We want a small programmable robot buggy for schools: two driven wheels, and pupils write code that makes it follow a line, find its way out of a maze and react to light and sound. Education authorities buy these in class sets by tender, so they all have to behave alike. The tender also wants the school's own technician to be able to change the battery with an ordinary cross-head screwdriver. Reckon on 2,000 a year, for indoor use on tables and floor mats.

The mazes have corridors 150 mm wide, and the buggy must turn round on the spot in them and sense walls on every side and at the corners. Lines are 19 mm black tape. It should do at least 150 mm/s on the level, measure distance in steps of 1 mm, carry 50 g of add-ons and cross mat edges of 1.5 mm. It has to drive for an hour and a half on a charge. Keep it within 115 x 115 mm and 50 mm high, and under 150 g. It needs a small graphic display that a pupil can read from a chair, plus sound and a wireless link. We'd like pupils to see the electronics, not a closed box.

Children lean on things, so allow for 100 N from a hand on top and 50 N from a finger anywhere on the display. Two things are fixed from outside. Schools charge from USB type A ports with micro-B leads. And the covers and pen holders they already own have four M3 screws on a rectangle of 66.2 x 24 mm, centred on the buggy with the long side across.

# The design

### What the maze, the mats and the children ask

- **Weight on the wheels.** 125 g estimated plus 50 g of add-ons is 0.175 x 9.81 = 1.72 N.
- **Mat edge.** A 31 mm wheel at a 1.5 mm edge has a lever of √(15.5² − 14²) = 6.65 mm. That takes 1.72 x 6.65 = 11.4 mN m, or 5.7 mN m a wheel.
- **Hand on top.** This is far above any driving load, and decides the structure.
- **Energy.** I budget 1.2 W on average, so 1.5 h needs 1.8 Wh.

### Where the axle, the battery and the display go

| Choice | Taken | Rejected | Why |
|---|---|---|---|
| Axle | in the middle, a skid at each end | 30 mm further back, castor in front | the corners sweep a 120 mm circle; further back it is 173 mm, too wide for the corridor |
| Battery | upright on its long edge, behind the axle | flat on the board | flat it covers 36.5 x 30 = 1,095 mm²; upright, its tower takes a strip of 39.8 x 7.5 = 299 mm² beyond the motor tunnel |
| Battery, upright | 30 mm tall | on its short edge, 36.5 mm tall | the buggy would be 51.0 mm high |
| Distance | encoder on each motor | timed running | timing drifts with battery voltage and load |

One circuit board, 80 x 100 x 1.6 mm, is the chassis. A housing crosses its middle over motors and battery, and a shallow tray closes the underside. The front and rear decks stay open, so the circuit is in view.

The display leans on the front of the battery tower at 40° from the level. Eyes 450 mm above the display and 380 mm away look down at 50°, square onto that face. The space under it takes the motor plugs.

### Drives and wheels

Two N20 gearmotors of 100:1 lie end to end across the board, with 11.8 mm between their encoder magnets. Each gives 15 mN m rated and 45 mN m at stall, against 5.7 mN m needed. Even at a friction of 1.0 a wheel slips at 0.86 N x 15.5 mm = 13.3 mN m, below the rating.

Free speed is 125 rpm at 3.7 V, or π x 31 x 125 / 60 = 203 mm/s. With the cell down to 3.0 V and a light rolling load, about 160 mm/s remains.

A motor turn is π x 31 / 100 = 0.97 mm of travel. Two encoder channels give at least four edges a turn, so 0.24 mm a step.

The flat sides of the gearbox take the reaction torque in a pocket with 0.1 to 0.2 mm of play a side. The wheel overhangs on the 3 mm shaft with no bearing of its own. A hand centred on the tower, 10.5 mm behind the axle, puts 100 x 10.5 / 45 = 23 N on the rear skid and 38 N on each wheel. Inside the gearbox the shaft's rear journal then takes 38 x 8.5 / 5.15 = 63 N. Where the steel shaft thins to 1.7 mm, 2.56 mm from that journal, this bends it with 161 N mm on 0.48 mm³, or 335 MPa. A hand at the tower's side edge, 19 mm off centre, makes it 38 + 100 x 19 / 86.5 = 60 N on one wheel and 529 MPa, beyond most unhardened steel. That is the weakest point I find in the path.

### Skids against line sensors

The skids stand 45 mm from the axle and 1.7 mm off the floor when level, with the tyres stretched on their hubs. The tyres keep bearing as long as half the edge height, 0.75 mm, is less than that.

More clearance would cost line sensing. The sensors sit 27.5 mm ahead of the axle and 2 mm up, and rocking already moves them by 1 mm either way. They are 17.2 mm apart, so each looks 0.9 mm inside an edge of the 19 mm tape and soon sees a drift.

### Pieces, materials and processes

| Piece | Material | Process | What it asks of the shape |
|---|---|---|---|
| Main board | FR4 | four-layer circuit board | slots and holes in one flat outline |
| Housing | ABS | injection moulded | the openings in its outer walls run down to the board and lean 3°, so the mould needs no slides |
| Tray | ABS | injection moulded | notches and windows close between the mould halves |
| Hub, 2 | acetal | injection moulded | parted at the shoulder of its lugs |
| Tyre, 2 | natural rubber | compression moulded | soft enough to strip off the core |
| Liner | PET film, 0.2 mm | die cut | one flat outline |
| Cell pad | foam | die cut | one flat outline |

At 2,000 a year, nylon powder printing could also make the housing and hubs. But they hold motors, nuts and shafts on crush ribs that are tight by 0.06 to 0.2 mm, and prints vary by more than that from part to part.

### Housing on the board

Three keys drop into slots in the board's edges and allow only one way round. Four M3 screws on a 40 mm square come up from below into nuts pressed into the housing's ears. The M3 x 12 screws stand 5.7 mm above the ears.

Over the battery the tower's roof is 1.3 mm thick and spans 6 mm. With the hand's 100 N on a 20 mm length, 100 x 6 / 8 = 75 N mm on 5.6 mm³ gives 13 MPa, well within ABS's yield of about 40 MPa.

The tray leaves 2.7 mm under the board for 2.4 mm screw heads. The same room takes nuts for the schools' covers at the four 3.2 mm holes on 66.2 x 24 mm.

### Bought parts and wiring

Bought in are the gearmotors, a protected 500 mAh lithium polymer cell, a 128 x 32 display, eight infrared pairs facing four sides and four corners, two reflective line sensors, a light sensor, microphone with gain control, speaker, Bluetooth module, power switch, micro-B charging socket, the cell's polyester ribbon and the USB lead. Chips, buttons and pin headers belong to the circuit layout and are not placed here, so running pupils' code isn't shown yet.

The charging socket sits on the board's right edge, behind the wheel, and stands out by 1 mm. The plug's grip then stops 0.5 mm clear of the tray; with the socket flush, it would strike the tray's rim 0.5 mm before the plug is home.

Each motor has one six-way lead for power and encoder. It leaves through a window that is open at the bottom, so the housing can be lowered over leads already plugged in. The cell's two leads run out at the back. No cable crosses a moving joint.

### Building it and changing the battery

1. Solder the board, lacquer the bare joints at battery voltage and stick on the liner.
2. Stretch the tyres on the hubs and press the wheels on the shafts while the gearboxes can still be backed up.
3. Lay the drives on the board and plug them in.
4. Stick ribbon and pad on the cell, press nuts and padded cell into the housing, lower it, and drive four screws from below.
5. Plug in the cell, latch the display's flex and glue the display down.
6. Add the tray, with two screws from above.

For a new battery the technician unplugs the cell, frees the flex, and takes out two tray screws and four housing screws. The housing then lifts off with the display on it, and the ribbon draws the cell out. A new cell comes with its own pad and ribbon. Any foam left on the pocket's roof is scraped off first, since the 2.4 mm above the cell has no room for two pads and the cell would be squeezed.

### Check against the brief

| Target | Verdict |
|---|---|
| 115 x 115 x 50 mm | met: 102.8 x 100.6 x 44.5 mm |
| Under 150 g | 125 g estimated; to be weighed |
| Turn in 150 mm | met: 120 mm |
| 150 mm/s | met at 3.7 V: 203 mm/s free; to be tested on a nearly empty cell, where about 160 mm/s leaves little for a slow motor, so the motor order must set a least speed |
| 1 mm steps | met: 0.24 mm; gear play and slip come on top |
| 50 g of add-ons | met: 5.7 of 15 mN m |
| Walls, 19 mm line | to be tested |
| 1.5 mm mat edge | to be tested: the tyres keep bearing, but if the nose dips off a mat the line sensors almost touch its edge, so the front skid has to come about 0.5 mm lower |
| 1.5 h | to be tested: 1.85 Wh / 1.2 W = 1.54 h with a new cell, so there is almost no margin; aged to 80% it gives 1.23 h, so the draw must fall below 1 W or the cell grow |
| 100 N on top | not shown: the housing's roof holds, the shaft inside the gearbox is in doubt; each wheel needs an outer bearing or a hardened shaft, then a test |
| 50 N on the display | to be tested: about 11.5 mm of its back is unsupported between rests and shelf, and 27 mm of its lower edge from rest to rest; the glass's bending there has to be worked out, and may call for a stiff backing plate |
| Battery change | met for tools: six cross-head screws; freeing the cell by its ribbon is to be tested, and if it sticks the pad needs weaker glue on the housing's side |
| M3 rectangle | met for the holes; the covers' screws may reach at most 2.7 mm below the board, so their length and the room inside the covers must be asked of the schools |
| USB charging | met for the fit: the lead is included, and its plug clears the tray by 0.5 mm, or 0.2 mm if the tray sits over by its play; charging itself is to be tested |
| Display, sound, wireless link | fitted, as are light sensor and microphone; their response and reading the display from a chair are to be tested |
| Electronics in view | met: the front and rear decks are open |
| All behave alike | to be tested: each buggy measures its own travel |

Besides the shaft and the display's back, there are three weak spots, and all stay open. The cell is stuck to the roof of a deep pocket and has to be eased out without pulling its leads. Prying could pierce it and start a fire, so a ribbon stuck to its back runs over its top and down its front, and is meant to bring it out without a tool. The ribbon is 8 mm wide, and its 13 mm tail lies between the encoder magnets with 1.9 mm to spare on each side. The tray's notches leave small openings where a paper clip could reach the board. The cell's protection circuit cuts off a dead short, but a clip that touches badly can draw almost the 2.8 A at which the board's resettable fuse is sure to trip, and heat up with as much as 2.8 x 4.2 = 11.8 W from a full cell. So all bare joints at battery voltage must get a coat of clear insulating lacquer, which isn't in the model yet. The open decks show the circuit but do little for it in a fall from a table; whether it needs guards is to be asked of the buyer.

design.py (build123d, millimetres) builds the pieces and their assembly, and ends with product, the parts list, where each made piece names the folder of its shop programs. Part 1 of 2:

FILE: design.py
"""Two-wheel classroom robot buggy: tray, main board, motor and battery housing, display, wheels, and its USB lead.

The axle runs along x toward the robot's left wheel; the display faces -y.
"""
import math

from build123d import *


ON = (Align.CENTER, Align.CENTER, Align.MIN)
UNDER = (Align.CENTER, Align.CENTER, Align.MAX)
SIDES = (1, -1)  # left, right

# Wheel
WHEEL_D, TREAD_W, TREAD_R = 31, 10.5, 0.5
CAP_D, CAP_H, CAP_R = 26, 1.8, 0.7  # raised outer face of the tyre
DISH_D, DISH_DEPTH, CAP_BOSS_D, CAP_HOLE_D = 22.6, 0.6, 6.4, 3
SPOKES, SPOKE_W = 6, 1
HUB_D, HUB_W, HUB_WALL, HUB_WEB = 25, 9.2, 1.3, 1.5
HUB_BOSS_D, HUB_BOSS_OUT, HUB_VENT_D = 6.5, 1.1, 2
TYRE_STRETCH = 0.8  # on the diameter; the tread is drawn as moulded, and grows 0.6 on the hub
BEAD_Z, BEAD_H, BEAD_LAND, BEAD_RAMP = 2.5, 0.8, 0.8, 30  # the hub's bead hooks behind the tyre's lip
BEADS, BEAD_ARC = 6, 40  # it is broken into lugs, which drive the tyre
HUB_BORE_D, CRUSH_RIBS, CRUSH_PITCH = 3.2, 3, 70  # ribs in the bore grip the shaft
CRUSH, CRUSH_L = (0.06, 0.2), 1.5  # they are tight by so much on the diameter: along the bore, and on its last length
WHEEL_X = 38  # inner faces of hub and tyre
AXLE_Z = WHEEL_D / 2

# Gearmotor: N20 face of 12 x 10, with a 3 mm D-shaft
MOTOR_W, MOTOR_H, GEARBOX_L, CAN_L, BRUSH_CAP_L = 12, 10, 9, 13.6, 1.4
PLATE_T, MID_PLATE_Z, POST_D, POST_AT = 0.8, -5.6, 2.2, (4.5, 3.5)
BUSH_D, BUSH_H, FACE_HOLE_D, FACE_HOLE_PITCH = 4, 0.7, 1.6, 9
SHAFT_D, SHAFT_FLAT, SHAFT_L, FLAT_FROM = 3, 2.5, 10, 1.9
GEAR_PIN_AT, GEAR_PIN_D, GEAR_D, PINION_D, OUTPUT_GEAR_D = (-2.9, 1.8), 1, 5, 1.7, 5
ROTOR_SHAFT_D, ARMATURE_D, RUN_PLAY = 1, 7, 0.04
ENCODER_GAP, ENCODER_T, ENCODER_UP, MAGNET_D, MAGNET_T, MAGNET_GAP = 0.6, 1, 6.5, 9, 2, 1.3
RATIO = 100
MOTOR_X = 34.8  # face of the gearbox
MOTOR_L = GEARBOX_L + CAN_L + BRUSH_CAP_L
ENCODER_Z = -MOTOR_L - ENCODER_GAP
MAGNET_Z = ENCODER_Z - ENCODER_T - MAGNET_GAP

# Main board
BOARD_W, BOARD_L, BOARD_T, BOARD_R = 80, 100, 1.6, 14
RELIEF_X, RELIEF_L, RELIEF_OUT_R, RELIEF_IN_R = 35.7, 31, 1.5, 0.8
SCREW_PITCH, M3_HOLE_D = 40, 3.2
SHELL_HOLE_PITCH = (66.2, 24)
SKID_Y = 45  # centre-line holes, over the skids
KEY_X, KEY_L, KEY_Y, KEY_W, KEY_PLAY = 34.6, 2.4, 6.8, 1.2, 0.3  # the housing's keys in the board's edge
KEYS = [(KEY_X, KEY_Y), (-KEY_X, KEY_Y), (-KEY_X, -KEY_Y)]
LINER_T, LINER_PLAY, LINER_R = 0.2, 0.3, 0.8  # insulating film on the board, under the motors and the cell
DECK_Z = AXLE_Z - MOTOR_H / 2 - LINER_T
BOARD_Z = DECK_Z - BOARD_T
SCREWS = [(sx * SCREW_PITCH / 2, sy * SCREW_PITCH / 2) for sy in (-1, 1) for sx in SIDES]
SHELL_HOLES = [(sx * SHELL_HOLE_PITCH[0] / 2, sy * SHELL_HOLE_PITCH[1] / 2) for sy in (-1, 1) for sx in SIDES]
SKIDS = [(0, -SKID_Y), (0, SKID_Y)]

# Housing; heights from the top of the board
WALL, DRAFT, EDGE_R, INSIDE_R = 1.3, 0.75, 0.4, 0.6
SHUT_OFF = 3  # lean of the openings' edges, along which the mould's halves close on each other
TUNNEL_L, TUNNEL_W, TUNNEL_H = 72.4, 15, 11.9
TOWER_W, TOWER_FRONT, TOWER_BACK, TOWER_H = 39.8, -0.7, 15, 33.9
CELL_BOX_Y, CHEEK_X, RIB_GAP, RIB_T = 6.35, 18.4, 1.8, 0.95  # at the top of the tower
RIB_WEB_Z, RIB_CORE_W = 23, 2.4  # a web ties the twin rib, which is cored from below up to it
SLOPE = 40  # of the display and the cheeks, from the level
SHELF_X, SHELF_Y = (2.1, 18.1), (0.5, 6.1)  # the core under the shelf that carries the display's upper edge
EAR_R, EAR_H, EAR_NECK_X, EAR_SHOULDER_Y = 5.2, 4.7, 18.6, 15.2
EAR_CORE_X, EAR_CORE_Y = (19.9, 23.9), (7.6, 15.6)
NUT_AF, NUT_H, NUT_PLAY = 5.5, 2.4, 0.2  # ISO 4032 M3
NUT_RIB_R, NUT_RIB_H, NUT_GRIP = (0.5, 0.25), 2, 0.15  # three wedge ribs hold each nut in its pocket
PAD_X, PAD_Y, PAD_UNDER = 13.5, (-12.9, -9), 11.4  # the two rests of the display
PAD_CORE_W, PAD_CORE_H = 1.8, 14.2
PROP_T, PROP_Y = 1.4, -9.4  # a second web under each rest's inner corner
MOTOR_PLAY = 0.1  # on each side of the gearbox; the roof bears on it
GUSSET_T, GUSSET_PLAY = 1.2, 0.15  # corner ribs behind the gearbox, clear of the can
VEE_X, VEE_T, VEE_GRIP = 19.3, 1.2, 0.07  # crush ribs under the tower's sides centre the can and hold it down on the liner
HAUNCH_GAP, TOWER_BLEND = 0.7, 1  # a haunch inside and a blend outside lead the tower's load into the tunnel
WINDOW_X, WINDOW_H = (4.4, 12.9), 22  # in the roof and the front wall, so that the housing goes on over the plugged leads
CELL_POCKET = (37.8, 6.8)  # at its mouth; 37 x 6 at the top of the cell
LEAD_NOTCH_X, LEAD_NOTCH_W, LEAD_NOTCH_H = 14, 6, 3.8  # for the cell's lead, behind its protection board
LEAD_IN = 0.3

# Tray; heights from the underside of the board
RIM_H, RIM_T, RIM_PLAY, LEDGE_W = 1.4, 1, 0.3, 0.7
TRAY_DEPTH, SKIRT_LEAN, SKIRT_R = 3.9, 15, 0.6
FLOOR_T, ROOM_LEAN = 1.2, 5
NOTCH_TOP, NOTCH_DEPTH, NOTCH_LEAN = -1.4, 5.5, 12
END_NOTCH_W, CORNER_NOTCH_W, SIDE_NOTCH_W, WHEEL_NOTCH_W = 14, 10, 16, 37
SIDE_NOTCH_Y, WHEEL_CUT_W = -23, 31.6
NUB_X, NUB_Y, NUB_SIZE, NUB_H, NUB_R, NUB_LEAN = 39.85, -20.2, (2.1, 3.6), 2.4, 1.3, 10  # the round tooth of the skirt ahead of each wheel
# the chassis rocks 2 deg each way between its skids, and rests on the rear one, so that the tyres still bear at a 2 mm edge or a 4 deg ramp's foot
SKID_D, SKID_CLEAR = 6, 1.4  # the rear skid is like the front one
TRAY_SCREW_D, TRAY_SCREW_L, SKID_PILOT_D, SKID_PILOT_DEPTH = 2.5, 6, 2, 5
FLOOR_RIB_T, FLOOR_RIB_H, FLOOR_RIB_L = 1, 1.4, 17  # along the wheel cut-outs, short of nuts under the shell holes
SENSOR_WINDOW, SENSOR_WINDOW_R = (7.4, 11.8), 1

# Cell 503035 at its largest, with its protection board, and the pad over it
CELL_W, CELL_T, CELL_H, CELL_R = 36.5, 5.3, 30, 1.2
CELL_HEAD_L, CELL_HEAD_T, CELL_HEAD_Z, CELL_SEAL_T = 3.5, 4, (5.6, 28), 0.6  # the protection board lies on the pouch's seal
CELL_LEAD_AT, CELL_LEAD_TURN, CELL_LEAD_R = (13.2, 14.9), -38, (3.6, 4.85)  # the leads' bend through the notch
CELL_PAD_L, CELL_PAD_W, CELL_PAD_T, CELL_PAD_R = 28, 4.5, 3.5, 1  # squeezed by a third
CELL_Y, CELL_Z = 10.5, DECK_Z + LINER_T
RIBBON_W, RIBBON_T, RIBBON_BACK, RIBBON_TAIL = 8, 0.1, 20, 12.8  # pulls the cell out; the tail lies between the encoder magnets

# Display; x across, y up the slope from its lower edge, z from its back toward its face
DISPLAY_W, DISPLAY_L, DISPLAY_T, DISPLAY_RIM, GLASS_T, GLASS_LEDGE = 36.2, 18.3, 3.6, 1, 1.8, 4.4
DISPLAY_Y, DISPLAY_Z = -11, 26.5
DISPLAY_LEG_Y, DISPLAY_LEG_L, DISPLAY_LEG_T = 3.4, 4.2, 0.9
DISPLAY_CHIP = (4, 0.8, 0.2)
FLEX_W, FLEX_T, FLEX_R, FLEX_IN = 11, 0.2, 1.8, 3
FLEX_LOOP = [(-9.6, 21.6), (-17, 20.4)]  # y, z

# Parts on the board: x, y, and the way that each one faces
IR_SITES = {"F": (-7.7, -40.8, -90), "FL": (28.9, -38.8, -45), "L": (30.8, -25.6, 0), "RL": (28.9, 38.8, 45),
            "B": (7.7, 40.8, 90), "RR": (-28.9, 38.8, 135), "R": (-30.8, -25.6, 180), "FR": (-28.9, -38.8, -135)}
LINE_SITES = {"L": (8.6, -27.5, -90), "R": (-8.6, -27.5, -90)}
CAN_SITES = [(35.4, -31.6, 0), (11.6, -18.4, 90), (2, 34, 90), (7.6, 34, 90), (7.6, 26.6, 90), (-19.8, 29.4, 90), (-35.4, 35.6, 0)]
MOTOR_SOCKET_SITES = [(side * 12.2, -12, 0) for side in SIDES]
LIGHT_SITE, MIC_SITE, POT_SITE = (8.3, -41.4, -90), (-34.9, -33.3, 0), (-20, -43.3, -90)
SPEAKER_SITE, SWITCH_SITE, RADIO_SITE = (18.6, 41.4, 0), (32.5, 18.4, 0), (-10.4, 38, 0)
FLEX_SITE, CELL_SOCKET_SITE = (0, -17, 0), (0, 19.6, 0)
CHARGE_SITE = (-BOARD_W / 2, 26, 180)  # on the board's edge

LEAD_BELOW, LEAD_BEND = 2.8, 1
IR_W, IR_H, IR_FROM, IR_TO, IR_PITCH, IR_EYE_D = 4.6, 6.8, 2.9, 9.1, 2.3, 2.3
IR_HOOD, IR_DIMPLE_D, IR_DIMPLE_DEPTH = (0.8, 0.6), 1.2, 0.1
DIODE_D, DIODE_L, RECEIVER_L, RECEIVER_Z, EMITTER_Z = 2.9, 5.6, 5, 1.7, 5.1  # T-1 packages
LINE_BODY, LINE_LENS_D, LINE_CHAMFER = (10.2, 5.8, 7), 2.9, 1.6  # TCRT5000
LIGHT_D, LIGHT_FLANGE_D, LIGHT_FROM, LIGHT_TO = 5, 5.8, 2.2, 7.6
MIC_D, MIC_H, MIC_CLOTH_D, MIC_CLOTH_T = 9.4, 6.5, 8.8, 0.3
POT_D, POT_H, POT_TAIL, POT_SHAFT_D, POT_SHAFT_H = 10.2, 4.8, (5.6, 7), 4.7, 15.6
POT_LEG_H, POT_DIMPLE_D, POT_CUP_D = 2, 0.9, 3.4
POT_TRAVEL, POT_LUG_R, POT_LUG_ARC = 240, 4.2, 30
SPEAKER_W, SPEAKER_H = 13, 4
SPEAKER_VENT_AT, SPEAKER_VENT_D, SPEAKER_VENT_PITCH = (4.4, 3.2), 0.7, 1
SWITCH_BODY, KNOB, SWITCH_THROW = (12.6, 4.3, 5.8), (3, 2.4, 4), 3
RADIO_BOARD = (12, 22, 0.8)
CAN_D, CAN_H, CAN_BASE = 4.2, 5.6, (4.4, 4.4, 0.7)
FLEX_SOCKET, FLEX_LATCH_H = (12.6, 3.2, 3.6), 1
FLEX_WAYS, FLEX_PITCH, FLEX_SLOT = 10, 1, (0.4, 0.8, 0.9)
MOTOR_SOCKET, MOTOR_PLUG, MOTOR_PLUG_Z, MOTOR_WIRE_PITCH = (8, 2.9, 4.25), (6.8, 2, 5), 1.3, 1  # JST SH, six ways
CELL_SOCKET, CELL_PLUG, CELL_PLUG_Z, CELL_WIRE_PITCH = (7.5, 3.8, 6), (6.2, 2.6, 6.5), 1.6, 2.5  # JST EH, two ways
CHARGE_SOCKET, CHARGE_BACK, CHARGE_TONGUE = (5, 7.6, 2.6), 0.3, (3.7, 3.8, 0.6)  # USB micro-B
CHARGE_OUT = 1  # over the board's edge, so that the plug's grip clears the tray's rim

# Kinds of lead: the section along x and y, and the hole that takes it
LAMP_LEAD, LINE_LEAD, MIC_PIN, EH_POST = (0.5, 0.5, 0.9), (0.5, 0.5, 1), (0.5, 0.5, 0.9), (0.64, 0.64, 1)
POT_LEG, SWITCH_PIN, SWITCH_TAB = (0.3, 1, 1.3), (0.4, 0.8, 1.1), (0.4, 1.2, 1.5)
LINE_CLIP, LINE_PEG = (1.5, 1.5, 2.5), (0.5, 0.5, 1)
CHARGE_TAB = (1, 0.3, 1.3)

# What passes through the board, in each part's own frame: x, y, kind
EMITTER_LEADS = [(-IR_PITCH / 2, side * IR_PITCH / 2, LAMP_LEAD) for side in SIDES]
RECEIVER_LEADS = [(IR_PITCH / 2, side * IR_PITCH / 2, LAMP_LEAD) for side in SIDES]
LINE_LEADS = [(x, side * 1.27, LINE_LEAD) for x in (-2.75, 2.75) for side in SIDES]  # TCRT5000: collector, emitter, anode, cathode
LINE_PEGS = [(0, side * 1.9, LINE_CLIP) for side in SIDES] + [(-4.65, -2.45, LINE_PEG)]
LIGHT_LEADS = [(0, side * 1.27, LAMP_LEAD) for side in SIDES]
MIC_LEADS = [(side * 1.27, 1.6, MIC_PIN) for side in SIDES]
POT_LEADS = [(-5, 2.5, POT_LEG), (5, 0, POT_LEG), (-5, -2.5, POT_LEG)]  # PT-10 pattern
SWITCH_LEADS = [(k * SWITCH_THROW, 0, SWITCH_PIN) for k in (-1, 0, 1)] + [(2 * side * SWITCH_THROW, 0, SWITCH_TAB) for side in SIDES]
CELL_SOCKET_LEADS = [(side * CELL_WIRE_PITCH / 2, 0, EH_POST) for side in SIDES]
CHARGE_LEADS = [(-2, side * 3.5, CHARGE_TAB) for side in SIDES]

# USB lead, bundled beside the robot
CORD_D, CORD_SPANS = 3.4, 16
WRAP_AT, WRAP_TURN, WRAP_D, WRAP_W, WRAP_T = (86, 50), -38, 18, 11, 2
STRAND_R, STRAND_L = 5.2, 14
A_PLUG_AT, A_PLUG_TURN = (142, 4, 9.5), -44
A_SHELL, A_BODY, A_RELIEF_L = (12, 12, 4.5), (26, 15.6, 8), 10  # USB type A
B_PLUG_AT, B_PLUG_TURN, B_PLUG_RISE = (18, 78, 9), 160, 5
B_SHELL, B_BODY, B_RELIEF_L = (5.6, 6.85, 1.8), (20, 11, 7.4), 11  # USB micro-B
HANK = [  # the turns of the cord, each with the place in the wrap that it then runs through; None is the middle
    ([(62, 66, 4)], 240),
    ([(100, 37, 4), (110, 18, 2), (119, 2, 2), (129, 1, 2), (134, 11, 2), (130, 27, 2), (114, 40, 3), (102, 46, 5)], 300),
    ([(51, 85, 4), (38, 93, 4), (32, 102, 5), (30, 117, 4), (37, 121, 7), (48, 110, 9), (61, 91, 9)], 0),
    ([(106, 49, 11), (113, 52, 11), (119, 56, 15), (125, 56, 23), (128, 42, 29), (125, 30, 26), (118, 27, 19), (110, 30, 20)], 60),
    ([(64, 74, 15), (47, 92, 16), (35, 95, 16), (30, 91, 14), (31, 85, 11), (42, 76, 12), (56, 67, 9)], 180),
    ([(109, 17, 10), (119, 5, 10), (126, -2, 14), (130, 1, 20), (129, 14, 23), (121, 32, 17), (115, 33, 16), (107, 33, 15)], 120),
    ([(64, 65, 19), (47, 77, 20), (39, 74, 22), (41, 59, 22), (47, 57, 16), (60, 62, 14)], None),
]


# ---------------------------------------------------------------- places

def tan(degrees):
    return math.tan(math.radians(degrees))


def downward(z):
    """A level sketch plane that looks down; its y is the piece's -y."""
    return Plane(origin=(0, 0, z), x_dir=(1, 0, 0), z_dir=(0, 0, -1))


def on_axle(side, x):
    """z out along the axle, y up."""
    return Plane(origin=(side * x, 0, AXLE_Z), x_dir=(0, side, 0), z_dir=(side, 0, 0)).location


def on_deck(site, lift=0):
    return Location((site[0], site[1], DECK_Z + lift), (0, 0, site[2]))


def under_board(site):
    return Location((site[0], site[1], BOARD_Z), (0, 0, site[2])) * Rot(180, 0, 0)


def spots(place, points):
    """Where points of a part fall on the board."""
    return [tuple((place * Pos(*point[:2])).position)[:2] for point in points]


def lead_holes():
    """Centre and diameter of each hole that a lead or a peg goes through."""
    parts = [(site, EMITTER_LEADS + RECEIVER_LEADS) for site in IR_SITES.values()]
    parts += [(LIGHT_SITE, LIGHT_LEADS), (MIC_SITE, MIC_LEADS), (POT_SITE, POT_LEADS), (SWITCH_SITE, SWITCH_LEADS), (CELL_SOCKET_SITE, CELL_SOCKET_LEADS), (CHARGE_SITE, CHARGE_LEADS)]
    placed = [(on_deck(site), leads) for site, leads in parts] + [(under_board(site), LINE_LEADS + LINE_PEGS) for site in LINE_SITES.values()]
    return [(spot, hole) for place, leads in placed for spot, (_, _, (_, _, hole)) in zip(spots(place, leads), leads)]


def seat_z(y):
    """Height of the display's back over the board."""
    return DISPLAY_Z - DECK_Z + (y - DISPLAY_Y) * tan(SLOPE)


DISPLAY_PLACE = Location((0, DISPLAY_Y, DISPLAY_Z), (SLOPE, 0, 0))
SEAT = Plane(Pos(0, 0, -DECK_Z) * DISPLAY_PLACE)  # the display's back, in the housing's frame
WRAP_PLACE = Location((*WRAP_AT, WRAP_D / 2), (0, 0, WRAP_TURN))
A_PLUG_PLACE = Location(A_PLUG_AT, (0, 0, A_PLUG_TURN)) * Pos(-A_SHELL[0], 0, 0)
B_PLUG_PLACE = Location(B_PLUG_AT, (0, 0, B_PLUG_TURN)) * Rot(0, -B_PLUG_RISE, 0) * Rot(90, 0, 0)


# ---------------------------------------------------------------- made pieces

def make_main_board():
    with BuildPart() as board:
        with BuildSketch() as outline:
            RectangleRounded(BOARD_W, BOARD_L, BOARD_R)
            with Locations(*[(side * (RELIEF_X + 5), 0) for side in SIDES]):
                RectangleRounded(10, RELIEF_L, RELIEF_IN_R, mode=Mode.SUBTRACT)
            fillet([v for v in outline.vertices() if abs(v.X) > BOARD_W / 2 - 0.01 and abs(v.Y) < RELIEF_L], RELIEF_OUT_R)
            with Locations(*[(x + math.copysign(KEY_L / 2, x), y) for x, y in KEYS]):
                RectangleRounded(2 * (KEY_L + KEY_PLAY + 0.2), KEY_W + 2 * KEY_PLAY, 0.5, mode=Mode.SUBTRACT)
            with Locations(*SCREWS, *SHELL_HOLES, *SKIDS):
                Circle(M3_HOLE_D / 2, mode=Mode.SUBTRACT)
            for centre, hole in lead_holes():
                with Locations(centre):
                    Circle(hole / 2, mode=Mode.SUBTRACT)
        extrude(amount=BOARD_T)
    return board.part


def bay(x, width, length, floor):
    """A drafted pocket that opens upward in front of the cell's box, with round corners against it."""
    depth = TOWER_H - floor
    with BuildPart() as pocket:
        with BuildSketch():
            with Locations((x, CELL_BOX_Y - length / 2)):
                Rectangle(width, length)
        extrude(amount=depth, taper=DRAFT)
        fillet([e for e in pocket.edges() if e.center().Y > CELL_BOX_Y - 1 and 1 < e.center().Z < depth - 1], INSIDE_R)
        mirror(about=Plane.XY.offset(TOWER_H / 2), mode=Mode.REPLACE)
    return pocket.part


def housing_outside():
    """Tunnel, tower, ears and display rests, before they are cored from below."""
    rib_x = RIB_GAP / 2 + RIB_T
    bay_x, bay_w = (rib_x + CHEEK_X) / 2, CHEEK_X - rib_x
    step_y = DISPLAY_Y + DISPLAY_L * math.cos(math.radians(SLOPE)) + 0.3
    bay_z = seat_z(step_y) - WALL / math.cos(math.radians(SLOPE))  # the bays open into the room under the shelf, at its rear edge
    over_shelf = split(bay(bay_x, bay_w, 12, RIB_WEB_Z), bisect_by=SEAT, keep=Keep.TOP)
    behind_shelf = bay(bay_x, bay_w, CELL_BOX_Y - step_y, bay_z)
    rib_gap = bay(0, RIB_GAP, 12, RIB_WEB_Z)

    with BuildPart() as tower:
        with BuildSketch():
            with Locations((0, (TOWER_FRONT + TOWER_BACK) / 2)):
                Rectangle(TOWER_W, TOWER_BACK - TOWER_FRONT)
        extrude(amount=TOWER_H, taper=DRAFT)
        fillet([e for e in tower.edges() if e.center().Y > TOWER_BACK - 1 and e.center().Z > 1], EDGE_R)
        # the cheeks slope like the display
        with BuildSketch(Plane.YZ):
            Polygon((CELL_BOX_Y, TOWER_H), (CELL_BOX_Y, TOWER_H + 1), (CELL_BOX_Y - 9, TOWER_H + 1), (CELL_BOX_Y - 9, TOWER_H - 9 * tan(SLOPE)), align=None)
        extrude(amount=TOWER_W, both=True, mode=Mode.SUBTRACT)
        # three bays leave the cheeks, the twin rib, and between them the shelf for the display
        for half in (over_shelf, behind_shelf):
            add([half, half.mirror(Plane.YZ)], mode=Mode.SUBTRACT)
        add(rib_gap, mode=Mode.SUBTRACT)
        # seat of the display in the twin rib
        with BuildSketch(Plane.YZ):
            Polygon((step_y, seat_z(step_y)), (step_y + 0.2, TOWER_H), (-2, TOWER_H), (-2, seat_z(-2)), align=None)
        extrude(amount=rib_x + 1, both=True, mode=Mode.SUBTRACT)

    with BuildPart() as rest:
        with BuildSketch():
            with Locations(((PAD_X + TOWER_W / 2) / 2, sum(PAD_Y) / 2)):
                Rectangle(TOWER_W / 2 - PAD_X, PAD_Y[1] - PAD_Y[0])
        extrude(amount=seat_z(PAD_Y[1]) + 1, taper=DRAFT)
        split(bisect_by=SEAT, keep=Keep.BOTTOM)
        # two webs run back to the tunnel, the wide one level with its roof and the narrow one higher
        for width, height in ((TOWER_W / 2 - PAD_X, TUNNEL_H), (PROP_T, PAD_CORE_H)):
            with BuildSketch():
                with Locations((PAD_X + width / 2, (PAD_Y[1] - TUNNEL_W / 2) / 2)):
                    Rectangle(width, -PAD_Y[1] - TUNNEL_W / 2 + 1.6)
            extrude(amount=height, taper=DRAFT)

    with BuildPart() as ears:
        centre = SCREW_PITCH / 2
        for way, neck_x in ((-1, EAR_NECK_X), (1, centre - EAR_R)):
            with BuildSketch() as ear:
                with Locations((centre, way * centre)):
                    Circle(EAR_R)
                with Locations((centre, way * (centre + EAR_SHOULDER_Y) / 2)):
                    Rectangle(2 * EAR_R, centre - EAR_SHOULDER_Y)
                with Locations(((neck_x + centre + EAR_R) / 2, way * (EAR_SHOULDER_Y + TUNNEL_W / 2 - 1) / 2)):
                    Rectangle(centre + EAR_R - neck_x, EAR_SHOULDER_Y - TUNNEL_W / 2 + 1)
            extrude(amount=EAR_H, taper=DRAFT)
            # the nut is pressed in flush between three ribs, and can't turn
            with BuildSketch(downward(EAR_H)):
                with Locations((centre, -way * centre)):
                    RegularPolygon((NUT_AF + NUT_PLAY) / 2, 6, major_radius=False)
            extrude(amount=NUT_H, taper=DRAFT, mode=Mode.SUBTRACT)
            with BuildSketch(downward(EAR_H)):
                with Locations((centre, -way * centre)):
                    RegularPolygon((NUT_AF + NUT_PLAY) / 2 + LEAD_IN, 6, major_radius=False)
            extrude(amount=2 * LEAD_IN, taper=45, mode=Mode.SUBTRACT)
            with Locations((centre, way * centre, EAR_H - NUT_H)):
                with PolarLocations(NUT_AF / 2 - NUT_GRIP + NUT_RIB_R[0], 3, start_angle=90):
                    Cone(*NUT_RIB_R, NUT_RIB_H, align=ON)

    with BuildPart() as blend:
        foot_x, lean = TOWER_W / 2 - TUNNEL_H * tan(DRAFT), (TUNNEL_H + TOWER_BLEND) * tan(DRAFT)
        with BuildSketch(Plane.XZ.offset(-TOWER_FRONT - lean - 0.1)):
            with Locations((foot_x, TUNNEL_H)):
                Rectangle(2 * TOWER_BLEND - 0.4, 2 * TOWER_BLEND - 0.4)
            with Locations((foot_x + TOWER_BLEND, TUNNEL_H + TOWER_BLEND)):
                Circle(TOWER_BLEND, mode=Mode.SUBTRACT)
        extrude(amount=-(TUNNEL_W / 2 - TOWER_FRONT - 2 * lean - EDGE_R - 0.1))

    with BuildPart() as outside:
        with BuildSketch():
            Rectangle(TUNNEL_L, TUNNEL_W)
        extrude(amount=TUNNEL_H, taper=DRAFT)
        fillet([e for e in outside.edges() if e.center().Z > 1], EDGE_R)
        add(tower.part)
        # the tower's front wall, which carries the display's shelf, is rounded into the roof
        fillet([e for e in outside.edges().filter_by(Axis.X) if abs(e.center().Z - TUNNEL_H) < 0.01 and abs(e.center().Y - TOWER_FRONT) < 1], INSIDE_R)
        for half in (rest.part, ears.part, blend.part):
            add([half, half.mirror(Plane.YZ)])
    return outside.part


def core(x, y, width, length, height):
    """A drafted pocket that opens downward, with round corners."""
    with BuildPart() as pocket:
        with BuildSketch():
            with Locations((x, y)):
                Rectangle(width, length)
        extrude(amount=height, taper=DRAFT)
        fillet([e for e in pocket.edges() if e.center().Z > 0.1], INSIDE_R)
    return pocket.part


def opening(x, y, height):
    """A cut that opens downward between two x and two y, and narrows upward on all sides."""
    with BuildPart() as cut:
        with BuildSketch():
            with Locations((sum(x) / 2, sum(y) / 2)):
                Rectangle(x[1] - x[0], y[1] - y[0])
        extrude(amount=height, taper=SHUT_OFF)
    return cut.part


def housing_openings():
    """All that breaks through the outer walls. Each cut starts so far outside its wall that it still clears it at the top."""
    axle, slot, lean = AXLE_Z - DECK_Z, BUSH_D / 2 + 0.1, tan(SHUT_OFF)
    # slots for the output bushes
    end_x = TUNNEL_L / 2 + (axle + slot) * lean
    ends = opening((-end_x, end_x), (-TUNNEL_W / 2, TUNNEL_W / 2), TUNNEL_H)
    with BuildPart() as slots:
        with BuildSketch(Plane.YZ):
            with Locations((0, axle)):
                Circle(slot)
            Polygon((-slot - LEAD_IN, 0), (slot + LEAD_IN, 0), (slot, axle), (-slot, axle), align=None)
        extrude(amount=TUNNEL_L, both=True)
        add(ends, mode=Mode.INTERSECT)
    # a window over the encoder, through the tower's front, and through the tunnel's roof and front
    in_tower = opening(WINDOW_X, (TOWER_FRONT - WINDOW_H * lean, sum(SHELF_Y) / 2), WINDOW_H)
    in_tunnel = opening(WINDOW_X, (-TUNNEL_W / 2 - TUNNEL_H * lean, 0), TUNNEL_H + 1)
    with BuildPart() as window:
        add(in_tower)
        fillet(window.edges().group_by(Axis.Z)[-1].filter_by(Axis.Y), INSIDE_R)
        add(in_tunnel)
    # room for the motor plug under the display's rest, and the notch for the cell's lead
    under_rest = opening((PAD_X - PAD_UNDER * lean, CHEEK_X), (PAD_Y[0] - PAD_UNDER * lean, PROP_Y), PAD_UNDER)
    notch = opening((LEAD_NOTCH_X - LEAD_NOTCH_W / 2, LEAD_NOTCH_X + LEAD_NOTCH_W / 2), (TOWER_BACK - 2 * WALL, TOWER_BACK + WALL), LEAD_NOTCH_H)
    with BuildPart() as openings:
        add([slots.part, notch])
        for half in (window.part, under_rest):
            add([half, half.mirror(Plane.YZ)])
    return openings.part


def make_housing():
    roof, axle = LINER_T + MOTOR_H, AXLE_Z - DECK_Z
    lean = roof * tan(DRAFT)
    half_w = MOTOR_W / 2 + MOTOR_PLAY
    outside, openings = housing_outside(), housing_openings()
    cell_pocket = core(0, CELL_Y, *CELL_POCKET, TOWER_H - WALL)
    ear_cores = [core(side * sum(EAR_CORE_X) / 2, way * sum(EAR_CORE_Y) / 2, EAR_CORE_X[1] - EAR_CORE_X[0], EAR_CORE_Y[1] - EAR_CORE_Y[0], EAR_H - WALL) for side in SIDES for way in (-1, 1)]
    # each rest is cored between its two webs, and on up into its head
    rest_x, rest_w, rest_y = (PAD_X + PROP_T + CHEEK_X) / 2, CHEEK_X - PAD_X - PROP_T, (sum(PAD_Y) - PAD_CORE_W) / 2
    rest_cores = [core(side * rest_x, rest_y + length / 2, rest_w, length, height)
                  for side in SIDES for length, height in ((PAD_CORE_W, PAD_CORE_H), (-TUNNEL_W / 2 - rest_y, TUNNEL_H - WALL))]
    rib_core = core(0, sum(SHELF_Y) / 2, RIB_CORE_W, SHELF_Y[1] - SHELF_Y[0], RIB_WEB_Z - WALL)
    with BuildPart() as under_shelf:
        with BuildSketch():
            with Locations((sum(SHELF_X) / 2, sum(SHELF_Y) / 2)):
                Rectangle(SHELF_X[1] - SHELF_X[0], SHELF_Y[1] - SHELF_Y[0])
        extrude(amount=TOWER_H, taper=DRAFT)
        split(bisect_by=SEAT.offset(-WALL), keep=Keep.BOTTOM)
        fillet([e for e in under_shelf.edges() if e.center().Z > 0.1], INSIDE_R)

    with BuildPart() as housing:
        add(outside)
        # one pocket for both gearmotors, closed by the board
        with BuildSketch():
            Rectangle(2 * (MOTOR_X + MOTOR_PLAY + lean), 2 * (half_w + lean))
        extrude(amount=roof, taper=DRAFT, mode=Mode.SUBTRACT)
        fillet([e for e in housing.edges().filter_by(Axis.X) if abs(e.center().Z - roof) < 0.01], INSIDE_R)
        # corner ribs at 45 deg: one pair stops the gearbox along the axle, the other holds the can, and the haunch runs between them
        stop_x = MOTOR_X - GEARBOX_L - MOTOR_PLAY - GUSSET_T / 2
        for x, thickness, gap in ((stop_x, GUSSET_T, GUSSET_PLAY), (VEE_X, VEE_T, -VEE_GRIP), ((stop_x + VEE_X) / 2, stop_x - VEE_X, HAUNCH_GAP)):
            reach, wall_y = axle + (MOTOR_W / 2 + gap) * math.sqrt(2), half_w + 0.2
            for side in SIDES:
                with BuildSketch(Plane.YZ.offset(side * x)):
                    Polygon((reach - roof, roof), (wall_y, reach - wall_y), (wall_y, roof), align=None)
                    mirror(about=Plane.YZ)
                extrude(amount=thickness / 2, both=True)
        # the twin rib is cored up to its web, and the shelf through the roof
        add([rib_core, under_shelf.part, under_shelf.part.mirror(Plane.YZ)], mode=Mode.SUBTRACT)
        # the liner and the ribbon's tail pass under the wall between the two pockets
        with BuildSketch():
            with Locations((0, TUNNEL_W / 2 - 0.5)):
                Rectangle(CELL_POCKET[0] + 0.2, 3 * WALL)
        extrude(amount=2 * LINER_T, taper=3, mode=Mode.SUBTRACT)
        add([cell_pocket, *ear_cores, *rest_cores], mode=Mode.SUBTRACT)
        add(openings, mode=Mode.SUBTRACT)
        with Locations(*SCREWS):
            Cylinder(M3_HOLE_D / 2, EAR_H - NUT_H, align=ON, mode=Mode.SUBTRACT)
            Cone(M3_HOLE_D / 2 + LEAD_IN, M3_HOLE_D / 2, LEAD_IN, align=ON, mode=Mode.SUBTRACT)
        # three keys locate it in the board, one way round only
        for x, y in KEYS:
            with BuildSketch(downward(0)):
                with Locations((x, -y)):
                    Rectangle(KEY_L, KEY_W)
            extrude(amount=BOARD_T - 0.1, taper=5)
    return housing.part


def tray_room():
    """The board's seat, and the room for the parts under it."""
    with BuildPart() as room:
        with BuildSketch(downward(RIM_H)):
            RectangleRounded(BOARD_W + 2 * RIM_PLAY + 0.2, BOARD_L + 2 * RIM_PLAY + 0.2, BOARD_R + RIM_PLAY + 0.1)
        extrude(amount=RIM_H, taper=4)
        with BuildSketch(downward(0)):
            RectangleRounded(BOARD_W - 2 * LEDGE_W, BOARD_L - 2 * LEDGE_W, BOARD_R - LEDGE_W)
        extrude(amount=TRAY_DEPTH - FLOOR_T, taper=ROOM_LEAN)
        fillet(room.edges().group_by(Axis.Z)[0], 0.5)
    return room.part


def make_tray():
    out = RIM_PLAY + RIM_T
    floor = FLOOR_T - TRAY_DEPTH
    corner = BOARD_R / math.sqrt(2)
    # each notch: the point of the board's edge that it lies under, the way it faces, its width
    notches = [(0, way * BOARD_L / 2, way * 90, END_NOTCH_W) for way in (-1, 1)]
    notches += [(sx * (BOARD_W / 2 - BOARD_R + corner), sy * (BOARD_L / 2 - BOARD_R + corner), sy * (90 - sx * 45), CORNER_NOTCH_W) for sx in SIDES for sy in (-1, 1)]
    notches += [(side * BOARD_W / 2, SIDE_NOTCH_Y, 90 - side * 90, SIDE_NOTCH_W) for side in SIDES]
    room = tray_room()
    with BuildPart() as nub:
        with BuildSketch(downward(NOTCH_TOP)):
            with Locations((NUB_X, -NUB_Y)):
                Rectangle(*NUB_SIZE)
        extrude(amount=NUB_H, taper=NUB_LEAN)
        fillet(nub.edges().group_by(Axis.Z)[0].filter_by(Axis.X), NUB_R)

    with BuildPart() as tray:
        with BuildSketch(downward(RIM_H)):
            RectangleRounded(BOARD_W + 2 * out + 0.2, BOARD_L + 2 * out + 0.2, BOARD_R + out + 0.1)
        extrude(amount=RIM_H, taper=4)
        extrude(tray.faces().sort_by(Axis.Z)[0], amount=TRAY_DEPTH, taper=SKIRT_LEAN)
        fillet(tray.edges().group_by(Axis.Z)[0], SKIRT_R)
        for x, y, turn, width in notches:
            with BuildSketch(Plane.XY.offset(-TRAY_DEPTH)):
                with Locations(Location((x, y, 0), (0, 0, turn))):
                    RectangleRounded(2 * NOTCH_DEPTH, width, 1.5)
            extrude(amount=TRAY_DEPTH + NOTCH_TOP, taper=NOTCH_LEAN, mode=Mode.SUBTRACT)
        add([nub.part, nub.part.mirror(Plane.YZ)])
        add(room, mode=Mode.SUBTRACT)
        for side in SIDES:
            # cut-out for the wheel, with a rib along the floor's edge
            for width, top, lean in ((WHEEL_NOTCH_W, NOTCH_TOP, NOTCH_LEAN), (WHEEL_CUT_W, RIM_H, 3)):
                with BuildSketch(Plane.XY.offset(-TRAY_DEPTH)):
                    with Locations((side * (RELIEF_X + 6), 0)):
                        Rectangle(12, width)
                extrude(amount=TRAY_DEPTH + top, taper=lean, mode=Mode.SUBTRACT)
            with BuildSketch(Plane.XY.offset(floor)):
                with Locations((side * (RELIEF_X - FLOOR_RIB_T), 0)):
                    Rectangle(FLOOR_RIB_T, FLOOR_RIB_L)
            extrude(amount=FLOOR_RIB_H, taper=1)
        for x, y, _ in LINE_SITES.values():
            with BuildSketch(Plane.XY.offset(-TRAY_DEPTH)):
                with Locations((x, y)):
                    RectangleRounded(*SENSOR_WINDOW, SENSOR_WINDOW_R)
            extrude(amount=FLOOR_T, taper=3, mode=Mode.SUBTRACT)
        # each skid is the round end of a screw boss
        ball = SKID_CLEAR - BOARD_Z + SKID_D / 2
        for x, y in SKIDS:
            with Locations((x, y, floor)):
                Cone(SKID_D / 2 + 0.05, SKID_D / 2, -floor, align=ON)
                Cone(SKID_D / 2, SKID_D / 2 + 0.05, floor - ball, align=UNDER)
            with Locations((x, y, ball)):
                Sphere(SKID_D / 2, arc_size2=0, align=UNDER)
            with Locations((x, y, 0)):
                Cylinder(SKID_PILOT_D / 2, SKID_PILOT_DEPTH, align=UNDER, mode=Mode.SUBTRACT)
                Cone(SKID_PILOT_D / 2, SKID_PILOT_D / 2 + LEAD_IN, LEAD_IN, align=UNDER, mode=Mode.SUBTRACT)
    return tray.part


def bead(radius):
    """Lugs round a rim of that radius, one of them on +y: square toward the open side, with a ramp for the tyre to ride over."""
    root, crest = radius - 0.3, radius + BEAD_H
    with BuildPart() as lugs:
        for k in range(BEADS):
            with BuildSketch(Plane.XZ.rotated((0, 0, 90 - BEAD_ARC / 2 + k * 360 / BEADS))):
                Polygon((root, BEAD_Z), (crest, BEAD_Z), (crest, BEAD_Z + BEAD_LAND), (root, BEAD_Z + BEAD_LAND + (crest - root) / tan(BEAD_RAMP)), align=None)
            revolve(axis=Axis.Z, revolution_arc=BEAD_ARC)
    return lugs.part


def make_hub():
    """z runs outward from the rim's inner face."""
    web = HUB_W - HUB_WEB
    shaft_end = MOTOR_X + SHAFT_L - WHEEL_X
    flat = SHAFT_FLAT - SHAFT_D / 2
    lugs = bead(HUB_D / 2)
    with BuildPart() as hub:
        with BuildSketch(Plane.XZ) as half:
            Polygon((0, -HUB_BOSS_OUT), (HUB_BOSS_D / 2, -HUB_BOSS_OUT), (HUB_BOSS_D / 2 + 0.1, web), (HUB_D / 2 - HUB_WALL - 0.1, web), (HUB_D / 2 - HUB_WALL, 0),
                    (HUB_D / 2 - 0.05, 0), (HUB_D / 2, BEAD_Z), (HUB_D / 2 - 0.1, HUB_W - 0.5), (HUB_D / 2 - 0.6, HUB_W), (0, HUB_W), align=None)
            fillet([v for v in half.vertices() if abs(v.Y - web) < 0.01], 0.5)
        revolve(axis=Axis.Z)
        add(lugs)
        # D-bore: the flat takes the torque, the ribs crush and press the shaft against it, and the shaft's end stops on the floor
        for tight, end in zip(CRUSH, (shaft_end - CRUSH_L, shaft_end)):
            with BuildSketch(Plane.XY.offset(-HUB_BOSS_OUT)):
                Circle(HUB_BORE_D / 2)
                split(bisect_by=Plane.ZX.offset(flat), keep=Keep.BOTTOM)
                with PolarLocations((SHAFT_D - tight) / 2, CRUSH_RIBS, start_angle=-90 - CRUSH_PITCH, angular_range=CRUSH_RIBS * CRUSH_PITCH):
                    Polygon((0, 0), (0.5, -0.3), (0.5, 0.3), align=None, mode=Mode.SUBTRACT)
            extrude(amount=end + HUB_BOSS_OUT, mode=Mode.SUBTRACT)
        with BuildSketch(Plane.XY.offset(-HUB_BOSS_OUT)):
            Circle(HUB_BORE_D / 2 + LEAD_IN)
            split(bisect_by=Plane.ZX.offset(flat + LEAD_IN), keep=Keep.BOTTOM)
        extrude(amount=1, taper=30, mode=Mode.SUBTRACT)
        with Locations((0, 0, shaft_end)):
            Cylinder(HUB_VENT_D / 2 - 0.1, HUB_W - shaft_end, align=ON, mode=Mode.SUBTRACT)
    return hub.part


def make_tyre():
    """A rubber cup with a ribbed face; z runs outward from its open side."""
    face = TREAD_W + CAP_H
    bore = (HUB_D - TYRE_STRETCH) / 2
    pockets = bead(bore)
    with BuildPart() as tyre:
        with BuildSketch(Plane.XZ) as half:
            Polygon((bore + LEAD_IN, 0), (WHEEL_D / 2, 0), (WHEEL_D / 2, TREAD_W), (CAP_D / 2, TREAD_W), (CAP_D / 2, face), (CAP_HOLE_D / 2, face),
                    (CAP_HOLE_D / 2, HUB_W), (bore - LEAD_IN, HUB_W), (bore, HUB_W - LEAD_IN), (bore, LEAD_IN), align=None)
            fillet(half.vertices().group_by(Axis.X)[-1], TREAD_R)
            fillet(half.vertices().group_by(Axis.Y)[-1].sort_by(Axis.X)[-1], CAP_R)
        revolve(axis=Axis.Z)
        add(pockets, mode=Mode.SUBTRACT)
        with BuildSketch(Plane.XY.offset(face)):
            Circle(DISH_D / 2)
            Circle(CAP_BOSS_D / 2, mode=Mode.SUBTRACT)
            with PolarLocations(DISH_D / 4, SPOKES):
                Rectangle(DISH_D / 2 + 1, SPOKE_W, mode=Mode.SUBTRACT)
        extrude(amount=-DISH_DEPTH, mode=Mode.SUBTRACT)
    return tyre.part


def make_cell_pad():
    with BuildPart() as pad:
        with BuildSketch():
            RectangleRounded(CELL_PAD_L, CELL_PAD_W, CELL_PAD_R)
        extrude(amount=CELL_PAD_T)
    return pad.part


def liner_corners():
    """A strip under both motors, with a tongue under the cell."""
    x, y = MOTOR_X + MOTOR_PLAY - LINER_PLAY, MOTOR_W / 2
    tongue_x, tongue_y = CELL_POCKET[0] / 2 - LINER_PLAY, CELL_Y + CELL_POCKET[1] / 2 - LINER_PLAY
    half = [(x, -y), (x, y), (tongue_x, y), (tongue_x, tongue_y)]
    return half + [(-x, y) for x, y in reversed(half)]


def make_liner():
    with BuildPart() as liner:
        with BuildSketch() as outline:
            Polygon(*liner_corners(), align=None)
            fillet(outline.vertices(), LINER_R)
        extrude(amount=LINER_T)
    return liner.part


# ---------------------------------------------------------------- gearmotor; z out along the shaft from its face

def can_section():
    with BuildSketch() as section:
        Circle(MOTOR_W / 2)
        Rectangle(MOTOR_W, MOTOR_H, mode=Mode.INTERSECT)
    return section.sketch


def both_ways(point):
    return [point, (-point[0], -point[1])]


def make_gearbox_frame():
    with BuildPart() as frame:
        for z in (-PLATE_T, MID_PLATE_Z, -GEARBOX_L):
            with BuildSketch(Plane.XY.offset(z)):
                RectangleRounded(MOTOR_W, MOTOR_H, 0.6)
                with Locations(*both_ways(GEAR_PIN_AT)):
                    Circle((PINION_D + 0.4 if z == MID_PLATE_Z else GEAR_PIN_D) / 2, mode=Mode.SUBTRACT)
            extrude(amount=PLATE_T)
        with Locations(*both_ways(POST_AT)):
            Cylinder(POST_D / 2, GEARBOX_L, align=UNDER)
        Cylinder(BUSH_D / 2, BUSH_H, align=ON)
        with Locations((0, 0, BUSH_H)):
            Cylinder((SHAFT_D + RUN_PLAY) / 2, BUSH_H + PLATE_T, align=UNDER, mode=Mode.SUBTRACT)
        with Locations((0, 0, MID_PLATE_Z)):
            Cylinder((GEAR_PIN_D + RUN_PLAY) / 2, PLATE_T, align=ON, mode=Mode.SUBTRACT)
        with Locations((0, 0, -GEARBOX_L)):
            Cylinder(PINION_D / 2 + 0.3, PLATE_T, align=ON, mode=Mode.SUBTRACT)
        with Locations(*both_ways((FACE_HOLE_PITCH / 2, 0))):
            Cylinder(FACE_HOLE_D / 2, PLATE_T, align=UNDER, mode=Mode.SUBTRACT)
    return frame.part


def make_gear_stack():
    """The compound gears on one pin; their teeth are left undrawn."""
    with BuildPart() as stack:
        Cylinder(GEAR_PIN_D / 2, GEARBOX_L, align=UNDER)
        with Locations((0, 0, -PLATE_T - 0.1)):
            Cylinder(PINION_D / 2, GEARBOX_L - 2 * PLATE_T - 0.2, align=UNDER)
        with Locations((0, 0, MID_PLATE_Z - 1.9), (0, 0, MID_PLATE_Z + PLATE_T + 0.6)):
            Cylinder(GEAR_D / 2, 1, align=ON)
    return stack.part


def make_output_shaft():
    with BuildPart() as shaft:
        with Locations((0, 0, -PLATE_T - RUN_PLAY)):
            Cylinder(SHAFT_D / 2, SHAFT_L + PLATE_T + RUN_PLAY, align=ON)
            Cylinder(OUTPUT_GEAR_D / 2, 1.8, align=UNDER)
        chamfer(shaft.edges().sort_by(Axis.Z)[-1], LEAD_IN)
        with Locations((0, 0, MID_PLATE_Z)):
            Cylinder(GEAR_PIN_D / 2, -MID_PLATE_Z - PLATE_T - 1, align=ON)
        with Locations((0, 0, MID_PLATE_Z + PLATE_T + RUN_PLAY)):
            Cylinder(PINION_D / 2, -MID_PLATE_Z - 2 * PLATE_T - 1, align=ON)
        with Locations((0, SHAFT_FLAT, FLAT_FROM)):
            Box(SHAFT_D, SHAFT_D, SHAFT_L, align=ON, mode=Mode.SUBTRACT)
    return shaft.part


def make_motor_can():
    """The can with its two magnets."""
    section = can_section()
    with BuildPart() as can:
        extrude(Pos(0, 0, -GEARBOX_L) * section, amount=-CAN_L)
        with Locations((0, 0, -GEARBOX_L - 1)):
            Cylinder(ARMATURE_D / 2 + 0.3, CAN_L, align=UNDER, mode=Mode.SUBTRACT)
        Cylinder((ROTOR_SHAFT_D + RUN_PLAY) / 2, MOTOR_L, align=UNDER, mode=Mode.SUBTRACT)
        # the dents that hold the magnets apart
        for side in SIDES:
            with BuildSketch(Plane.XZ.offset(side * MOTOR_H / 2)):
                with Locations(*[(x, -GEARBOX_L - CAN_L / 2) for x in (-2.2, 2.2)]):
                    SlotOverall(5, 0.9, rotation=90)
            extrude(amount=0.3, both=True, mode=Mode.SUBTRACT)
    return can.part


def make_brush_cap():
    section = can_section()
    with BuildPart() as cap:
        extrude(Pos(0, 0, -MOTOR_L) * section, amount=BRUSH_CAP_L)
        with Locations((0, 0, -MOTOR_L)):
            Cylinder(2.5, ENCODER_GAP, align=UNDER)
            with Locations(*both_ways((MOTOR_W / 2 - 1, 0))):
                Box(0.4, 1.5, ENCODER_GAP, align=UNDER)
        Cylinder((ROTOR_SHAFT_D + RUN_PLAY) / 2, 2 * MOTOR_L, align=UNDER, mode=Mode.SUBTRACT)
    return cap.part


def make_rotor():
    """Shaft, pinion, three-slot armature and commutator."""
    with BuildPart() as rotor:
        with BuildSketch(Plane.XY.offset(-GEARBOX_L - 2.5)):
            Circle(ARMATURE_D / 2)
            with PolarLocations(ARMATURE_D / 2, 3):
                Rectangle(3, 0.8, mode=Mode.SUBTRACT)
        extrude(amount=-8)
        with Locations((0, 0, -GEARBOX_L - 1 - RUN_PLAY)):
            Cylinder(1.2, CAN_L - 1 - 2 * RUN_PLAY, align=UNDER)
        with Locations((0, 0, MID_PLATE_Z - 0.4)):
            Cylinder(PINION_D / 2, 2, align=UNDER)
            Cylinder(ROTOR_SHAFT_D / 2, MID_PLATE_Z - 0.4 - MAGNET_Z + MAGNET_T, align=UNDER)
    return rotor.part


def make_encoder_board():
    """With two Hall switches a quarter turn apart; the wires leave its upper edge."""
    with BuildPart() as board:
        with BuildSketch(Plane.XY.offset(ENCODER_Z)):
            with Locations((0, (ENCODER_UP - MOTOR_H / 2 + 0.3) / 2)):
                RectangleRounded(MOTOR_W - 0.6, ENCODER_UP + MOTOR_H / 2 - 0.3, 0.8)
            Circle(1, mode=Mode.SUBTRACT)
        extrude(amount=-ENCODER_T)
        with Locations((0, 0, ENCODER_Z - ENCODER_T)):
            with PolarLocations(3.4, 2, start_angle=-135, angular_range=180):
                Box(1.4, 2.9, 0.9, align=UNDER)
    return board.part


def make_encoder_magnet():
    with BuildPart() as magnet:
        with BuildSketch(Plane.XY.offset(MAGNET_Z)):
            Circle(MAGNET_D / 2)
            Circle(ROTOR_SHAFT_D / 2, mode=Mode.SUBTRACT)
        extrude(amount=-MAGNET_T)
    return magnet.part


# ---------------------------------------------------------------- cell and display

def make_cell():
    """Stands on its long edge; the leads leave the lower end of the protection board, toward +x."""
    with BuildPart() as cell:
        with BuildSketch():
            with Locations((-CELL_HEAD_L / 2, 0)):
                RectangleRounded(CELL_W - CELL_HEAD_L, CELL_T, CELL_R)
        extrude(amount=CELL_H)
        chamfer(cell.edges().group_by(Axis.Z)[-1], 0.5)
        with Locations((CELL_W / 2, CELL_T / 2 - CELL_HEAD_T, 0)):
            Box(CELL_HEAD_L + CELL_R, CELL_SEAL_T, CELL_H - 0.5, align=(Align.MAX, Align.MAX, Align.MIN))
            with Locations((0, 0, CELL_HEAD_Z[0])):
                Box(CELL_HEAD_L + CELL_R, CELL_HEAD_T, CELL_HEAD_Z[1] - CELL_HEAD_Z[0], align=(Align.MAX, Align.MIN, Align.MIN))
    return cell.part

def make_pull_ribbon():
    """In the cell's frame: stuck to its back, over its top, down its front, and forward along the liner."""
    front, back, top = -CELL_T / 2, CELL_T / 2, CELL_H + RIBBON_T
    with BuildPart() as ribbon:
        with BuildSketch(Plane.YZ):
            Polygon((back, CELL_H - RIBBON_BACK), (back + RIBBON_T, CELL_H - RIBBON_BACK), (back + RIBBON_T, top), (front - RIBBON_T, top), (front - RIBBON_T, RIBBON_T),
                    (front - RIBBON_TAIL, RIBBON_T), (front - RIBBON_TAIL, 0), (front, 0), (front, CELL_H), (back, CELL_H), align=None)
        extrude(amount=RIBBON_W / 2, both=True)
    return ribbon.part


def make_backlight():
    with BuildPart() as light:
        with Locations((0, DISPLAY_L / 2, 0)):
            Box(DISPLAY_W, DISPLAY_L, DISPLAY_T, align=ON)
            with Locations((0, 0, DISPLAY_T)):
                Box(DISPLAY_W - 2 * DISPLAY_RIM, DISPLAY_L - 2 * DISPLAY_RIM, GLASS_T, align=UNDER, mode=Mode.SUBTRACT)
        with Locations((0, 0, DISPLAY_T)):
            Box(FLEX_W + 1, 2 * DISPLAY_RIM, 0.6, align=UNDER, mode=Mode.SUBTRACT)
        # two legs reach down behind the rests
        with Locations(*[(side * (DISPLAY_W - DISPLAY_LEG_T) / 2, DISPLAY_LEG_Y) for side in SIDES]):
            Box(DISPLAY_LEG_T, DISPLAY_LEG_T, DISPLAY_LEG_L, align=UNDER)
    return light.part


def make_display_glass():
    start = DISPLAY_RIM + GLASS_LEDGE
    with BuildPart() as glass:
        with Locations((0, (start + DISPLAY_L - DISPLAY_RIM) / 2, DISPLAY_T)):
            Box(DISPLAY_W - 2 * DISPLAY_RIM, DISPLAY_L - DISPLAY_RIM - start, GLASS_T, align=UNDER)
    return glass.part


def make_display_ledge():
    """The sealed ledge that carries the driver chip."""
    with BuildPart() as ledge:
        with Locations((0, DISPLAY_RIM + GLASS_LEDGE / 2, DISPLAY_T - GLASS_T)):
            Box(DISPLAY_W - 2 * DISPLAY_RIM, GLASS_LEDGE, GLASS_T - DISPLAY_CHIP[2], align=ON)
            with Locations((0, 0, GLASS_T)):
                Box(*DISPLAY_CHIP, align=UNDER)
    return ledge.part


def make_display_flex():
    """In the product's frame: round the display's lower edge, back under it, and down into its socket."""
    def on_display(y, z):
        return tuple((DISPLAY_PLACE * Pos(0, y, z)).position)[1:]

    top, reach = DISPLAY_T - 0.4, -FLEX_R - 0.2
    corners = [on_display(DISPLAY_RIM, top), on_display(reach, top), on_display(reach, top - 2 * FLEX_R - 0.2), on_display(DISPLAY_LEG_Y + 0.6, top - 2 * FLEX_R - 0.2),
               *FLEX_LOOP, (FLEX_SITE[1], DECK_Z + FLEX_SOCKET[2] + FLEX_LATCH_H - FLEX_IN)]
    with BuildPart() as flex:
        with BuildLine(Plane.YZ) as path:
            FilletPolyline(*corners, radius=FLEX_R)
        with BuildSketch(Plane(origin=(0, *corners[-1]))):
            Rectangle(FLEX_W, FLEX_T)
        sweep(path=path.wire())
    return flex.part


# ---------------------------------------------------------------- parts soldered to the board; z = 0 on the board

def straight_leads(leads):
    with BuildPart() as pins:
        for x, y, (along, across, _) in leads:
            with Locations((x, y)):
                Box(along, across, LEAD_BELOW, align=UNDER)
    return pins.part


def bent_leads(leads, height, to_x):
    """Leads that rise from the board and bend forward into a lens."""
    with BuildPart() as pins:
        for x, y, (along, across, _) in leads:
            with BuildLine() as path:
                FilletPolyline((x, y, -LEAD_BELOW), (x, y, height), (to_x + 0.3, y, height), radius=LEAD_BEND)
            with BuildSketch(Plane(origin=(x, y, -LEAD_BELOW))):
                Rectangle(along, across)
            sweep(path=path.wire())
    return pins.part


def make_ir_holder():
    """Looks along +x through two open eyes; the black web between them keeps the emitter's light off the receiver."""
    with BuildPart() as holder:
        with Locations(((IR_FROM + IR_TO) / 2, 0, 0)):
            Box(IR_TO - IR_FROM, IR_W, IR_H, align=ON)
        for z, length in ((RECEIVER_Z, RECEIVER_L), (EMITTER_Z, DIODE_L)):
            with Locations(Plane.YZ.offset(IR_FROM) * Pos(0, z)):
                Cylinder(DIODE_D / 2, length, align=ON, mode=Mode.SUBTRACT)
            with Locations(Plane.YZ.offset(IR_TO) * Pos(0, z)):
                Cylinder(IR_EYE_D / 2, IR_TO - IR_FROM, align=UNDER, mode=Mode.SUBTRACT)
        # a hood over the leads, and a dimple in each side
        with Locations((IR_FROM, 0, IR_H)):
            Box(IR_HOOD[0], IR_W, IR_HOOD[1], align=(Align.MAX, Align.CENTER, Align.MAX))
        for side in SIDES:
            with BuildSketch(Plane.XZ.offset(side * IR_W / 2)):
                with Locations(((IR_FROM + IR_TO) / 2, IR_H / 2)):
                    Circle(IR_DIMPLE_D / 2)
            extrude(amount=IR_DIMPLE_DEPTH, both=True, mode=Mode.SUBTRACT)
    return holder.part


def diode(leads, height, length):
    pins = bent_leads(leads, height, IR_FROM)
    with BuildPart() as lamp:
        with Locations(Plane.YZ.offset(IR_FROM) * Pos(0, height)):
            Cylinder(DIODE_D / 2, length, align=ON)
        fillet(lamp.edges().sort_by(Axis.X)[-1], 1.2)
        add(pins)
    return lamp.part


def make_ir_emitter():
    return diode(EMITTER_LEADS, EMITTER_Z, DIODE_L)


def make_ir_receiver():
    return diode(RECEIVER_LEADS, RECEIVER_Z, RECEIVER_L)


def make_line_sensor():
    """The lamp is at the chamfered end; two clips and a peg go through the board, and the clips' barbs are left undrawn."""
    length, width, height = LINE_BODY
    pins = straight_leads(LINE_LEADS + LINE_PEGS)
    with BuildPart() as sensor:
        Box(length, width, height - 2.5, align=ON)
        chamfer(sensor.edges().filter_by(Axis.Z).group_by(Axis.X)[-1], LINE_CHAMFER)
        Box(0.8, width, height, align=ON)
        with Locations(*both_ways((length / 4, 0))):
            Cylinder(LINE_LENS_D / 2, height - 0.3, align=ON)
        fillet(sensor.edges().filter_by(GeomType.CIRCLE).group_by(Axis.Z)[-1], 1.2)
        add(pins)
    return sensor.part


def make_light_sensor():
    height = LIGHT_FLANGE_D / 2
    pins = bent_leads(LIGHT_LEADS, height, LIGHT_FROM)
    with BuildPart() as sensor:
        with Locations(Plane.YZ.offset(LIGHT_FROM) * Pos(0, height)):
            Cylinder(LIGHT_D / 2, LIGHT_TO - LIGHT_FROM, align=ON)
            Cylinder(LIGHT_FLANGE_D / 2, 1, align=ON)
        fillet(sensor.edges().sort_by(Axis.X)[-1], 0.8)
        add(pins)
    return sensor.part


def make_microphone():
    pins = straight_leads(MIC_LEADS)
    with BuildPart() as capsule:
        Cylinder(MIC_D / 2, MIC_H, align=ON)
        fillet(capsule.edges().filter_by(GeomType.CIRCLE), 0.3)
        add(pins)
    return capsule.part


def make_microphone_cloth():
    with BuildPart() as cloth:
        with Locations((0, 0, MIC_H)):
            Cylinder(MIC_CLOTH_D / 2, MIC_CLOTH_T, align=ON)
    return cloth.part


def pot_sector(radius, height, arc):
    """The wiper's lug, or the room that it sweeps."""
    with BuildPart() as sector:
        with BuildSketch(Plane.XZ.rotated((0, 0, -arc / 2))):
            with Locations((0, 1)):
                Rectangle(radius, height, align=Align.MIN)
        revolve(axis=Axis.Z, revolution_arc=arc)
    return sector.part


def make_pot_body():
    pins = straight_leads(POT_LEADS)
    sweep_room = pot_sector(POT_LUG_R + 0.1, 1 + RUN_PLAY, POT_TRAVEL + POT_LUG_ARC)
    with BuildPart() as pot:
        with BuildSketch():
            Circle(POT_D / 2)
            Rectangle(*POT_TAIL, align=(Align.MAX, Align.CENTER))
        extrude(amount=POT_H)
        with Locations((0, 0, 1)):
            Cylinder((POT_SHAFT_D + RUN_PLAY) / 2, POT_H, align=ON, mode=Mode.SUBTRACT)
            Cylinder(POT_SHAFT_D / 2 + 1, 1 + RUN_PLAY, align=ON, mode=Mode.SUBTRACT)
        add(sweep_room, mode=Mode.SUBTRACT)
        add(pins)
        # the wiper's leg runs up the front, and the track's two are staked in the tail
        with Locations(POT_LEADS[1][:2]):
            Box(2 * POT_LEG[0], 2 * POT_LEG[1], POT_LEG_H, align=ON)
        with Locations(*[(x + POT_DIMPLE_D / 2, y, POT_H) for x, y, _ in POT_LEADS[::2]]):
            Cylinder(POT_DIMPLE_D / 2, 0.5, align=UNDER, mode=Mode.SUBTRACT)
    return pot.part
